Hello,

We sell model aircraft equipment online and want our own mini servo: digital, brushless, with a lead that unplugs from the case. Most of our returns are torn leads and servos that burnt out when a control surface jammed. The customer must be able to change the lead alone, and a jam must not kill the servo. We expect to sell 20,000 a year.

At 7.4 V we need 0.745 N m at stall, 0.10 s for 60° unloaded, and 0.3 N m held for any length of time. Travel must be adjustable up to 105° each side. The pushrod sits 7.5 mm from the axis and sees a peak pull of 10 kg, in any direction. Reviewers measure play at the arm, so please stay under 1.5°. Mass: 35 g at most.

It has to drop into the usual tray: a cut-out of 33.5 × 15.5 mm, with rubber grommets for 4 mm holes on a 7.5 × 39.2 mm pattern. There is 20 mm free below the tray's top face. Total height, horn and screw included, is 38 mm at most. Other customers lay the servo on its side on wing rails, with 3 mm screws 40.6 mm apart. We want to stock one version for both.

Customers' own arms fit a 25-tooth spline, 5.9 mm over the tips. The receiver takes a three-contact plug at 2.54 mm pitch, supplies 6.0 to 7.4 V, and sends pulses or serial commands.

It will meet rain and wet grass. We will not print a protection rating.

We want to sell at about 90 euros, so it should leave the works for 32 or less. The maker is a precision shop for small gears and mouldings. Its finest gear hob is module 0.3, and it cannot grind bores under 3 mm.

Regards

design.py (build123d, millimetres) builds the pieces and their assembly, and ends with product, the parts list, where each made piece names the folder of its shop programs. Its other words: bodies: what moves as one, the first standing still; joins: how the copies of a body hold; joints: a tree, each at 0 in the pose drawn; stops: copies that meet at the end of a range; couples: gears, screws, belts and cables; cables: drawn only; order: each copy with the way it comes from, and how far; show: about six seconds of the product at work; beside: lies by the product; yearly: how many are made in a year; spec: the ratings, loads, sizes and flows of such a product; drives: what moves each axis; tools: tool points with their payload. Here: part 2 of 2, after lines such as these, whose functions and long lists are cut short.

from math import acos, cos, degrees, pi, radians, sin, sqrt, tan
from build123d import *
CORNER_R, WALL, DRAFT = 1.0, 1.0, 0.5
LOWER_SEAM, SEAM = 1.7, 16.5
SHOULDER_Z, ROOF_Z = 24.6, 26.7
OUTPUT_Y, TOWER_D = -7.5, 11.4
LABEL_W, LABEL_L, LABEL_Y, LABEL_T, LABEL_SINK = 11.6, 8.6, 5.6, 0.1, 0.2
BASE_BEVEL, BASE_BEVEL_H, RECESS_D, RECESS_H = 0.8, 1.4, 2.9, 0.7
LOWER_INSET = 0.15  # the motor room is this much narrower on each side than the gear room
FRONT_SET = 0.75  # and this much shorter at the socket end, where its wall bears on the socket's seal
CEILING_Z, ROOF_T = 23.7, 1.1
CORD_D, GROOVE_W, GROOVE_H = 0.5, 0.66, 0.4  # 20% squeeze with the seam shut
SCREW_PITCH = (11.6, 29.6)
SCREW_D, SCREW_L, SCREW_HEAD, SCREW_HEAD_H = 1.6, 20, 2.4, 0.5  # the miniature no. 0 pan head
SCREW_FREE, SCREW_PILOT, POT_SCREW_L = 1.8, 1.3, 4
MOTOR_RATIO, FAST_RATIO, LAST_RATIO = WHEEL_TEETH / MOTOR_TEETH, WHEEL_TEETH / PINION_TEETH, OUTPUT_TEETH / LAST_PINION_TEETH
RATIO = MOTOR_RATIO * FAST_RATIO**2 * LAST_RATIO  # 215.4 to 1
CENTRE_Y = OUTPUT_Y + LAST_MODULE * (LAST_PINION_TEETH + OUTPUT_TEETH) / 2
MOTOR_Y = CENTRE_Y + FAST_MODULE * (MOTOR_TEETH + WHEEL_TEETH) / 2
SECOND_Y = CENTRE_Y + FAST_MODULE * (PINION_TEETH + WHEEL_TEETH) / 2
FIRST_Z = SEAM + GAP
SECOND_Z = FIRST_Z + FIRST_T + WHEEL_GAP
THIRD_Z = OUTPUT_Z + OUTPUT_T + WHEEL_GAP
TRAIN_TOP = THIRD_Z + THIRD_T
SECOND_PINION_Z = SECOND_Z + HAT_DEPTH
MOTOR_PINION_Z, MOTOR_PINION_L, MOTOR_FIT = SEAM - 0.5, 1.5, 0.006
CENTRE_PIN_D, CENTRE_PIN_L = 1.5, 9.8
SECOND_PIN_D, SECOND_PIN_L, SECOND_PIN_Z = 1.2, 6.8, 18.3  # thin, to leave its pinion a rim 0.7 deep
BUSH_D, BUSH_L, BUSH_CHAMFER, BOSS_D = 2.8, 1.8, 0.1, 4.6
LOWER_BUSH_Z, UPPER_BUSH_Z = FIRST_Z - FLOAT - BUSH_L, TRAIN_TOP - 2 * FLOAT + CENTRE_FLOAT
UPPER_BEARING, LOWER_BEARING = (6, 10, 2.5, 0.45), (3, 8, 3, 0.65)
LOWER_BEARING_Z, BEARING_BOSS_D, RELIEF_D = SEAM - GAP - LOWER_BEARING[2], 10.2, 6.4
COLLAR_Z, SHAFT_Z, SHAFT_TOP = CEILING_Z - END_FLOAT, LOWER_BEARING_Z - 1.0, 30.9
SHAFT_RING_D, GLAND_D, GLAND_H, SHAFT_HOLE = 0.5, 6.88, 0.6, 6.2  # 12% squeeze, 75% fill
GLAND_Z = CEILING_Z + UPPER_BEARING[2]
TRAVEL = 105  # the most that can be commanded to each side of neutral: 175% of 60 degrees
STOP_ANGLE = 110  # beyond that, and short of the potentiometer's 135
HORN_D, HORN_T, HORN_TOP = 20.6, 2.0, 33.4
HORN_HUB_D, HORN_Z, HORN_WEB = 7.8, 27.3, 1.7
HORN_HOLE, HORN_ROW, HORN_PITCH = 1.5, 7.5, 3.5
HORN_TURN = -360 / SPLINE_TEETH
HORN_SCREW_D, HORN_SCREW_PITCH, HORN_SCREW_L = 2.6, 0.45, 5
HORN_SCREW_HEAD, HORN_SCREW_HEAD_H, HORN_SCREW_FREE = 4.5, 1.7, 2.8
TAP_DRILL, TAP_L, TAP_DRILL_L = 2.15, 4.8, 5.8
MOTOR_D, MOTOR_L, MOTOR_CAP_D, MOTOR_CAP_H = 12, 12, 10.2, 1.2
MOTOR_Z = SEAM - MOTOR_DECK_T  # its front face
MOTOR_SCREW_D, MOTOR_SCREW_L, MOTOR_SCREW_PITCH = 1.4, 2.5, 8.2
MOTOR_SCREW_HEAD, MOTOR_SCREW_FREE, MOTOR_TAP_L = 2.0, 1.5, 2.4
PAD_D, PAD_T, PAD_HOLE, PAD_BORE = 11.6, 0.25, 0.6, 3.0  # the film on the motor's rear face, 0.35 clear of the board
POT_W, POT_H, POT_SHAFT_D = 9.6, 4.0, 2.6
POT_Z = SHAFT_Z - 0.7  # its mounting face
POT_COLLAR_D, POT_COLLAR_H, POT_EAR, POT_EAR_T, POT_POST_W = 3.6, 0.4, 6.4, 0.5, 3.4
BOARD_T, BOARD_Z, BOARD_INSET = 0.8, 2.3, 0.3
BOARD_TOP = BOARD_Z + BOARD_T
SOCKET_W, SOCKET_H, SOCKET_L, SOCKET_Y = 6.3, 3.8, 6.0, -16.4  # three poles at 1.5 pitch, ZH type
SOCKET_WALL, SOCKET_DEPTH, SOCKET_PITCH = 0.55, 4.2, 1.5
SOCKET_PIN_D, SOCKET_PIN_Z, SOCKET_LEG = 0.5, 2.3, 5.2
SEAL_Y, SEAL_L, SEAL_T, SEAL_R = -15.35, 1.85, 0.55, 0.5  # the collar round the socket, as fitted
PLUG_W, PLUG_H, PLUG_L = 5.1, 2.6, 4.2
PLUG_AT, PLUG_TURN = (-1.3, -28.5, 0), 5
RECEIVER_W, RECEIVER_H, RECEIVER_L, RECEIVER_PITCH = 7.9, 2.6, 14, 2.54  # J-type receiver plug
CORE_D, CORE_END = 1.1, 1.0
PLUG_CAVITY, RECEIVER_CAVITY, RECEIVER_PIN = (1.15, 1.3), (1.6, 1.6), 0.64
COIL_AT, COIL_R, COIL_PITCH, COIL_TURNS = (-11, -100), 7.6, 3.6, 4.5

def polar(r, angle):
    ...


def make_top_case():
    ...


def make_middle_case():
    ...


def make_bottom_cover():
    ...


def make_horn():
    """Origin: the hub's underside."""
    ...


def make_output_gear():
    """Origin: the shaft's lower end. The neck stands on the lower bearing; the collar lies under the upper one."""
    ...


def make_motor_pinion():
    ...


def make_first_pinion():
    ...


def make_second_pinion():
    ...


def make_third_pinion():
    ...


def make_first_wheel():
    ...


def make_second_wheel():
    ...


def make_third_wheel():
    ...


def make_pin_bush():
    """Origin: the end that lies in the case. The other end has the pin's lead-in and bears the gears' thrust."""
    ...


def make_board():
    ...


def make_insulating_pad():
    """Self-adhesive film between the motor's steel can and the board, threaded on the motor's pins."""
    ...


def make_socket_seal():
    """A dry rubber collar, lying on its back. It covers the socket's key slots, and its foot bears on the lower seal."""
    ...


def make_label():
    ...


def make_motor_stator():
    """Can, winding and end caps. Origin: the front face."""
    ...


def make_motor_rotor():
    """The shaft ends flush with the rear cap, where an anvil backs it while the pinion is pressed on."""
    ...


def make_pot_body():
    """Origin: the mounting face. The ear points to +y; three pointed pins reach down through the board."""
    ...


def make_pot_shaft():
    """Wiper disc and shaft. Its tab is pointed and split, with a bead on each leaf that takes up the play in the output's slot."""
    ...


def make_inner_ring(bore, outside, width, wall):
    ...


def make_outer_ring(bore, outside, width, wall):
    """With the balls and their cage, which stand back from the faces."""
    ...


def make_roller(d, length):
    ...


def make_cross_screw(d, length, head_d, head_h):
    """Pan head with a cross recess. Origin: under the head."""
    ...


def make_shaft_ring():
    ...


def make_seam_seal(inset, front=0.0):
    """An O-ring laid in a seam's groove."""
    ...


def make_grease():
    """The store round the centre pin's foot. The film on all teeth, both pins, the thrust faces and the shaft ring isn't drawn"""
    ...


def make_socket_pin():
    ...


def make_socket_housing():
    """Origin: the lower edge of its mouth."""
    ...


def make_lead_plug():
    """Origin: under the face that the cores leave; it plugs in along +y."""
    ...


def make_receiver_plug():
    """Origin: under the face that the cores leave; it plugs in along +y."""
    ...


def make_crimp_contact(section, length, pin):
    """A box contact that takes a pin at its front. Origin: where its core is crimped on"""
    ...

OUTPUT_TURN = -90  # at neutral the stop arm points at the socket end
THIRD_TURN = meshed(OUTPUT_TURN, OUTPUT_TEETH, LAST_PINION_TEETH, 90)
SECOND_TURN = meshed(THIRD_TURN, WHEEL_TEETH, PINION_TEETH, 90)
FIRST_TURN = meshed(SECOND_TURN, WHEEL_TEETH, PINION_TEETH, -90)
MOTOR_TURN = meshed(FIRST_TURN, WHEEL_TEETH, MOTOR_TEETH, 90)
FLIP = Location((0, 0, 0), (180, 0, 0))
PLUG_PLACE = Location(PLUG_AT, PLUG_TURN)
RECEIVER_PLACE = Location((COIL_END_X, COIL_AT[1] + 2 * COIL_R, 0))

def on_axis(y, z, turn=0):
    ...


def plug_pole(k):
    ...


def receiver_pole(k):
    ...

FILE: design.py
def lead_core(k):
    start, end = plug_pole(k).position, receiver_pole(k).position
    floor, dx = CORE_D / 2, k * CORE_D
    points = [(tuple(start), (*polar(1, PLUG_TURN - 90), 0)), ((-1.6 + dx, -34, 1.0), (-0.18, -1, -0.12)),
              ((-3.3 + dx, -43, floor), (-0.14, -1, 0)), ((-3.9 + dx, -54, floor), (0, -1, 0)),
              ((-3.6 + dx, -72, floor), (0, -1, 0))]
    lean = COIL_PITCH / (2 * pi * COIL_R)
    for n in range(round(4 * COIL_TURNS) + 1):
        c, s = polar(1, 90 * n)
        points.append(((COIL_AT[0] + dx + COIL_PITCH * n / 4, COIL_AT[1] - COIL_R * s, floor + COIL_R * (1 - c)), (lean, -c, s)))
    points.append((tuple(end), (0, 1, 0)))
    return [["case", list(at), list(way)] for at, way in points]


if __name__ == "__main__":
    bush, case_screw = make_pin_bush(), make_cross_screw(SCREW_D, SCREW_L, SCREW_HEAD, SCREW_HEAD_H)
    motor_screw = make_cross_screw(MOTOR_SCREW_D, MOTOR_SCREW_L, MOTOR_SCREW_HEAD, SCREW_HEAD_H)
    socket_pin = make_socket_pin()
    plug_contact = make_crimp_contact(PLUG_CAVITY, PLUG_L - CORE_END, SOCKET_PIN_D)
    receiver_contact = make_crimp_contact(RECEIVER_CAVITY, RECEIVER_L - WALL - CORE_END, RECEIVER_PIN)
    assembly = Compound(children=[
        Location((0, 0, 0)) * make_middle_case(),  # Middle case-1
        Location((0, 0, 0)) * make_top_case(),  # Top case-1
        Location((0, 0, 0)) * make_bottom_cover(),  # Bottom cover-1
        *[Location((0, 0, RECESS_H)) * at * FLIP * case_screw for at in GridLocations(*SCREW_PITCH, 2, 2)],  # Case screw
        Location((0, 0, SEAM - GROOVE_H / 2)) * make_seam_seal(0),  # Upper seal-1
        Location((0, 0, LOWER_SEAM - GROOVE_H / 2)) * make_seam_seal(LOWER_INSET, FRONT_SET),  # Lower seal-1
        on_axis(LABEL_Y, ROOF_Z - LABEL_SINK) * make_label(),  # Label-1
        on_axis(MOTOR_Y, MOTOR_Z) * make_motor_stator(),  # Motor stator-1
        on_axis(MOTOR_Y, MOTOR_Z, MOTOR_TURN) * make_motor_rotor(),  # Motor rotor-1
        *[on_axis(MOTOR_Y, SEAM) * at * motor_screw for at in GridLocations(MOTOR_SCREW_PITCH, 0, 2, 1)],  # Motor screw
        on_axis(MOTOR_Y, MOTOR_PINION_Z, MOTOR_TURN) * make_motor_pinion(),  # Motor pinion-1
        on_axis(CENTRE_Y, LOWER_BUSH_Z) * bush,  # Pin bush-1
        on_axis(CENTRE_Y, UPPER_BUSH_Z + BUSH_L) * FLIP * bush,  # Pin bush-2
        on_axis(CENTRE_Y, LOWER_BUSH_Z) * make_roller(CENTRE_PIN_D, CENTRE_PIN_L),  # Centre pin-1
        on_axis(SECOND_Y, SECOND_PIN_Z) * make_roller(SECOND_PIN_D, SECOND_PIN_L),  # Second pin-1
        on_axis(CENTRE_Y, FIRST_Z, FIRST_TURN) * make_first_wheel(),  # First wheel-1
        on_axis(CENTRE_Y, FIRST_Z, FIRST_TURN) * make_first_pinion(),  # First pinion-1
        on_axis(SECOND_Y, SECOND_Z, SECOND_TURN) * make_second_wheel(),  # Second wheel-1
        on_axis(SECOND_Y, SECOND_PINION_Z, SECOND_TURN) * make_second_pinion(),  # Second pinion-1
        on_axis(CENTRE_Y, THIRD_Z, THIRD_TURN) * make_third_wheel(),  # Third wheel-1
        on_axis(CENTRE_Y, TRAIN_TOP, THIRD_TURN) * FLIP * make_third_pinion(),  # Third pinion-1
        on_axis(OUTPUT_Y, SHAFT_Z, OUTPUT_TURN) * make_output_gear(),  # Output gear-1
        on_axis(CENTRE_Y, SEAM) * make_grease(),  # Grease-1
        on_axis(OUTPUT_Y, LOWER_BEARING_Z) * make_inner_ring(*LOWER_BEARING),  # Lower bearing inner ring-1
        on_axis(OUTPUT_Y, LOWER_BEARING_Z) * make_outer_ring(*LOWER_BEARING),  # Lower bearing outer ring-1
        on_axis(OUTPUT_Y, CEILING_Z) * make_inner_ring(*UPPER_BEARING),  # Upper bearing inner ring-1
        on_axis(OUTPUT_Y, CEILING_Z) * make_outer_ring(*UPPER_BEARING),  # Upper bearing outer ring-1
        on_axis(OUTPUT_Y, GLAND_Z + GLAND_H / 2) * make_shaft_ring(),  # Shaft ring-1
        on_axis(OUTPUT_Y, HORN_Z, OUTPUT_TURN + HORN_TURN) * make_horn(),  # Horn-1
        on_axis(OUTPUT_Y, SHAFT_TOP + HORN_WEB, 25) * make_cross_screw(HORN_SCREW_D, HORN_SCREW_L, HORN_SCREW_HEAD, HORN_SCREW_HEAD_H),  # Horn screw-1
        on_axis(OUTPUT_Y, POT_Z) * make_pot_body(),  # Potentiometer body-1
        on_axis(OUTPUT_Y, POT_Z) * make_pot_shaft(),  # Potentiometer shaft-1
        on_axis(OUTPUT_Y + POT_EAR, POT_Z - POT_H) * FLIP * make_cross_screw(SCREW_D, POT_SCREW_L, SCREW_HEAD, SCREW_HEAD_H),  # Potentiometer screw-1
        Location((0, 0, BOARD_Z)) * make_board(),  # Board-1
        on_axis(MOTOR_Y, MOTOR_Z - MOTOR_L - PAD_T) * make_insulating_pad(),  # Insulating pad-1
        on_axis(SOCKET_Y, BOARD_TOP) * make_socket_housing(),  # Socket housing-1
        *[on_axis(SOCKET_Y, BOARD_TOP) * at * socket_pin for at in GridLocations(SOCKET_PITCH, 0, 3, 1)],  # Socket pin
        Location((0, SEAL_Y + SEAL_L, 0), (90, 0, 0)) * make_socket_seal(),  # Socket seal-1
        PLUG_PLACE * make_lead_plug(),  # Lead plug-1
        *[plug_pole(k) * plug_contact for k in (-1, 0, 1)],  # Plug contact
        RECEIVER_PLACE * make_receiver_plug(),  # Receiver plug-1
        *[receiver_pole(k) * receiver_contact for k in (-1, 0, 1)],  # Receiver contact
    ])

UP, DOWN = [0, 0, 1], [0, 0, -1]
TORQUE = 0.745  # N m at stall, 7.6 kg cm at 7.4 V
HELD_TORQUE = 0.3  # N m for any length of time, at 0.60 A
MOTOR_RPM = 24000  # without load
SPEED = round(6 * MOTOR_RPM / RATIO, -1)  # degrees a second: 0.09 s for 60 degrees, before starting and drag
ROD_HOLE = [polar(HORN_ROW, HORN_TURN)[0], OUTPUT_Y + polar(HORN_ROW, HORN_TURN)[1], HORN_TOP - HORN_T / 2]
ROD_PULL = {"on": "Horn-1", "newtons": round(1000 * TORQUE / HORN_ROW), "way": [*polar(1, HORN_TURN - 90), 0], "at": ROD_HOLE}
MOTOR = f"brushless inrunner motor 12 mm, Hall sensors, SmCo rotor, 7.4 V 1.91 A, {MOTOR_RPM} rpm, 5.5 mN m"
POT = "servo potentiometer 5k linear, 270 deg, split drive tab, long board pins"
SOCKET = "wire-to-board socket, 3 poles, 1.5 mm pitch, side entry, 2 A"
PLUG = "servo lead's crimp plug, 3 poles, 1.5 mm pitch, 2 A"
RECEIVER_PLUG = "servo lead's receiver plug, 3 poles, 2.54 mm pitch, 3 A"


def made(folder, material, finish):
    return {"folder": folder, "material": material, "finish": finish}


def bought(name, material, finish, grams, **more):
    return {"bought": name, "material": material, "finish": finish, "grams": grams, **more}


def thread(male, d, pitch, length, x=0, z=0):
    return {"male": male, "d": d, "pitch": pitch, "from": [x, 0, z], "to": [x, 0, z - length]}


def hinge(name, y, z, **more):
    return {"name": name, "type": "hinge", "on": "case", "moves": name, "at": [0, y, z], "axis": UP, **more}


def put(*copies, way=UP, travel=15):
    return {"put": list(copies), "from": way, "travel": travel}


def group(name, first, *steps):
    return {"group": name, "steps": [{"put": first}, *steps]}


product = {
    "name": "Mini brushless servo with plug-in lead",
    "yearly": 20000,
    "pieces": {
        "Top case": made("top_case", "PA6-GF30", "#2b2b2d plastic"),
        "Middle case": made("middle_case", "PA6-GF30", "#2b2b2d plastic"),
        "Bottom cover": made("bottom_cover", "PA6-GF30", "#2b2b2d plastic"),
        "Horn": made("horn", "PA6", "#302e2d plastic"),
        "Output gear": {**made("output_gear", "case-hardening steel 16MnCr5", "steel"),
                        "threads": [thread(False, HORN_SCREW_D, HORN_SCREW_PITCH, TAP_L, z=SHAFT_TOP - SHAFT_Z)]},
        "Motor pinion": made("motor_pinion", "brass C360", "brass"),
        "First wheel": made("first_wheel", "aluminium 7075-T6", "aluminium"),
        "First pinion": made("first_pinion", "case-hardening steel 16MnCr5", "steel"),
        "Second wheel": made("second_wheel", "case-hardening steel 16MnCr5", "steel"),
        "Second pinion": made("second_pinion", "case-hardening steel 16MnCr5", "steel"),
        "Third wheel": made("third_wheel", "case-hardening steel 16MnCr5", "steel"),
        "Third pinion": made("third_pinion", "case-hardening steel 16MnCr5", "steel"),
        "Pin bush": made("pin_bush", "brass C360", "brass"),
        "Board": made("board", "FR4", "green"),
        "Insulating pad": made("insulating_pad", "PET", "white plastic"),
        "Socket seal": made("socket_seal", "silicone", "black rubber"),
        "Label": made("label", "PET", "#262c52 plastic"),
        "Motor stator": bought(MOTOR, "steel, nickel plated", "nickel", 7.3,
                               threads=[thread(False, MOTOR_SCREW_D, 0.3, MOTOR_TAP_L, x=s * MOTOR_SCREW_PITCH / 2) for s in (-1, 1)]),
        "Motor rotor": bought(MOTOR, "steel", "steel", 1.8),
        "Potentiometer body": bought(POT, "PBT", "dark grey plastic", 0.9),
        "Potentiometer shaft": bought(POT, "acetal (POM)", "white plastic", 0.15),
        "Upper bearing inner ring": bought("ball bearing MR106, 6 x 10 x 2.5", "bearing steel", "ground steel", 0.18),
        "Upper bearing outer ring": bought("ball bearing MR106, 6 x 10 x 2.5", "bearing steel", "ground steel", 0.42),
        "Lower bearing inner ring": bought("ball bearing 693, 3 x 8 x 3", "bearing steel", "ground steel", 0.16),
        "Lower bearing outer ring": bought("ball bearing 693, 3 x 8 x 3", "bearing steel", "ground steel", 0.44),
        "Centre pin": bought("needle roller DIN 5402, 1.5 x 9.8, hardened and ground", "bearing steel", "ground steel", 0.13),
        "Second pin": bought("needle roller 1.2 x 6.8, hardened and ground", "bearing steel", "ground steel", 0.06),
        "Grease": bought("synthetic gear grease NLGI 1, with PTFE, one dose", "grease", "#e6dfc4 plastic", 0.04),
        "Case screw": bought("thread-forming screw 1.6 x 20, cross pan head", "steel", "blackened steel", 0.3,
                             threads=[thread(True, SCREW_D, -0.5, 6, z=6 - SCREW_L)]),
        "Potentiometer screw": bought("thread-forming screw 1.6 x 4, cross pan head", "steel", "zinc steel", 0.07,
                                      threads=[thread(True, SCREW_D, -0.5, POT_SCREW_L)]),
        "Motor screw": bought("machine screw M1.4 x 2.5, cross pan head, with locking patch", "steel", "zinc steel", 0.04,
                              threads=[thread(True, MOTOR_SCREW_D, 0.3, MOTOR_SCREW_L)]),
        "Horn screw": bought("machine screw M2.6 x 5, cross pan head, with locking patch", "steel", "nickel", 0.36,
                             threads=[thread(True, HORN_SCREW_D, HORN_SCREW_PITCH, HORN_SCREW_L)]),
        "Shaft ring": bought("O-ring 6 x 0.5 NBR", "rubber NBR", "black rubber", 0.01),
        "Upper seal": bought("O-ring 25 x 0.5 NBR", "rubber NBR", "black rubber", 0.02),
        # Soft, so that it bows the thin cover by 0.02 at most and keeps 16% of squeeze midway between the screws
        "Lower seal": bought("O-ring 24 x 0.5 silicone, 40 Shore A", "silicone", "black rubber", 0.02),
        "Socket housing": bought(SOCKET, "PA6", "#eadfc2 plastic", 0.1),
        "Socket pin": bought(SOCKET, "brass, tin plated", "tin", 0.012),
        "Lead plug": bought(PLUG, "PA6", "#f4f2ec plastic", 0.07),
        "Plug contact": bought(PLUG, "phosphor bronze, tin plated", "tin", 0.015),
        "Receiver plug": bought(RECEIVER_PLUG, "PBT", "black plastic", 0.25),
        "Receiver contact": bought(RECEIVER_PLUG, "brass, gold plated", "brass", 0.08),
    },
    "bodies": {
        "case": ["Middle case-1"],
        "output": ["Output gear-1", "Horn-1", "Horn screw-1", "Upper bearing inner ring-1",
                   "Lower bearing inner ring-1", "Potentiometer shaft-1"],
        "third gear": ["Third pinion-1", "Third wheel-1"],
        "second gear": ["Second pinion-1", "Second wheel-1"],
        "first gear": ["First pinion-1", "First wheel-1"],
        "rotor": ["Motor rotor-1", "Motor pinion-1"],
    },
    # The four gear presses also key: by the motor shaft's flat, and by each pinion's stub teeth. The bushes are knurled.
    "joins": [
        ["Motor pinion-1", "Motor rotor-1", "press"],
        ["First pinion-1", "First wheel-1", "press"],
        ["Second pinion-1", "Second wheel-1", "press"],
        ["Third pinion-1", "Third wheel-1", "press"],
        ["Upper bearing outer ring-1", "Top case-1", "press"],
        ["Lower bearing outer ring-1", "Middle case-1", "press"],
        ["Second pin-1", "Middle case-1", "press"],
        ["Pin bush-1", "Middle case-1", "press"],
        ["Pin bush-2", "Top case-1", "press"],
        ["Label-1", "Top case-1", "glue"],
        ["Insulating pad-1", "Motor stator-1", "glue"],
        ["Grease-1", "Middle case-1", "rests"],
        ["Motor stator-1", "Board-1", "solder"],
        ["Potentiometer body-1", "Board-1", "solder"],
        *[[f"Socket pin-{n}", "Board-1", "solder"] for n in (1, 2, 3)],
    ],
    "joints": [
        hinge("output", OUTPUT_Y, CEILING_Z, range=[-STOP_ANGLE, STOP_ANGLE]),
        hinge("third gear", CENTRE_Y, THIRD_Z),
        hinge("second gear", SECOND_Y, SECOND_PINION_Z),
        hinge("first gear", CENTRE_Y, FIRST_Z),
        hinge("rotor", MOTOR_Y, MOTOR_Z),
    ],
    "stops": [{"joint": "output", "at": end, "between": ["Output gear-1", "Top case-1"]} for end in (-STOP_ANGLE, STOP_ANGLE)],
    "couples": [
        {"follows": "third gear", "drive": "output", "ratio": -LAST_RATIO, "between": ["Third pinion-1", "Output gear-1"]},
        {"follows": "second gear", "drive": "third gear", "ratio": -FAST_RATIO, "between": ["Second pinion-1", "Third wheel-1"]},
        {"follows": "first gear", "drive": "second gear", "ratio": -FAST_RATIO, "between": ["First pinion-1", "Second wheel-1"]},
        {"follows": "rotor", "drive": "first gear", "ratio": -MOTOR_RATIO, "between": ["Motor pinion-1", "First wheel-1"]},
    ],
    # 5.5 mN m x 215.4 gives the stall torque from 63% of efficiency on; the greased train passes about 80%.
    # The controller allows the stall torque for seconds, and then folds the current back to what can be held.
    "drives": [{"joint": "output", "by": ["Motor stator-1", "Motor rotor-1"], "rated": HELD_TORQUE, "peak": TORQUE, "speed": SPEED, "brake": False}],
    # The load is no weight but a pushrod's level pull, 99 N at the middle hole of a row
    "tools": [{"on": "Horn-1", "at": ROD_HOLE, "payload_kg": 10}],
    # Supply: 6.0 to 7.4 V (4.8 to 8.4 at the limits) from the receiver, up to 1.91 A at stall, by the lead's red and black cores to socket J1;
    #   the white core brings pulses or the serial bus to controller U1, which oscillator U3 times. Cutting the supply cuts the drive.
    # 3.3 V, 25 mA from regulator U2: controller, oscillator, Hall sensors, thermistor and potentiometer.
    # Motor M1: three half bridges Q1 to Q6 by its three phase pins; of its five Hall pins, two take 3.3 V and three go to U1.
    #   U1 limits their current to the socket's 2 A by shunt R12, caps it at what 0.745 N m takes, folds it back to 0.60 A after 3 s of stall,
    #   and lowers it further, down to nothing, for as long as thermistor R14 reads over 80 C.
    # Potentiometer RV1: three pins through the board, the wiper to U1's 12-bit converter.
    "cables": [{"d": CORE_D, "finish": f"{colour} plastic", "through": lead_core(k)} for k, colour in ((-1, "black"), (0, "#e0502a"), (1, "white"))],
    "order": [
        {"put": ["Middle case-1"]},
        put("Pin bush-1", "Second pin-1"),
        put("Lower bearing inner ring-1", "Lower bearing outer ring-1"),
        # The grease is dosed on the deck, and in the bore and on the teeth of each gear as it goes in
        put("Grease-1"),
        put("Output gear-1"),
        group("first gear", ["First wheel-1"], put("First pinion-1")),
        put("@first gear", way=[1, 0, 0], travel=20),
        group("motor", ["Motor stator-1", "Motor rotor-1"], put("Motor pinion-1"), put("Insulating pad-1", way=DOWN)),
        put("@motor", way=DOWN, travel=20),
        put("Motor screw-1", "Motor screw-2"),
        group("second gear", ["Second wheel-1"], put("Second pinion-1")),
        put("@second gear"),
        # The third gear rolls in from the side, under the output's collar, and the centre pin goes down through it and the first gear
        group("third gear", ["Third pinion-1"], put("Third wheel-1")),
        put("@third gear", way=[1, 0, 0], travel=20),
        put("Centre pin-1"),
        put("Upper seal-1", travel=20),
        # The shaft finds the upper bearing 4 mm before the seam shuts, and guides the top case onto the two pins
        group("top", ["Top case-1"], put("Pin bush-2", "Shaft ring-1", way=DOWN),
              put("Upper bearing inner ring-1", "Upper bearing outer ring-1", way=DOWN), put("Label-1")),
        put("@top", travel=20),
        # The output stands at neutral, and its slot is in view as the centred potentiometer goes in
        put("Potentiometer body-1", "Potentiometer shaft-1", way=DOWN, travel=22),
        put("Potentiometer screw-1", way=DOWN),
        group("board", ["Board-1"], put("Socket housing-1", "Socket pin-1", "Socket pin-2", "Socket pin-3"),
              put("Socket seal-1", way=[0, -1, 0])),
        put("@board", way=DOWN),
        group("bottom", ["Bottom cover-1"], put("Lower seal-1")),
        put("@bottom", way=DOWN),
        put(*[f"Case screw-{n}" for n in (1, 2, 3, 4)], way=DOWN, travel=25),
        put("Horn-1"),
        put("Horn screw-1"),
        put("Lead plug-1", *[f"Plug contact-{n}" for n in (1, 2, 3)]),
        put("Receiver plug-1", *[f"Receiver contact-{n}" for n in (1, 2, 3)]),
    ],
    "show": [
        {"move": {"output": 60}, "seconds": 0.8},
        {"move": {"output": -60}, "seconds": 1.2},
        {"move": {"output": TRAVEL}, "seconds": 1.4},
        {"move": {"output": -TRAVEL}, "seconds": 1.6},
        {"move": {"output": 0}, "seconds": 1.0},
    ],
    "beside": ["Lead plug-1", "Receiver plug-1"],
    "spec": {"grams": 29, "volts": 7.4, "loads": [{"joint": "output", "newton_metres": TORQUE}, ROD_PULL]},
}
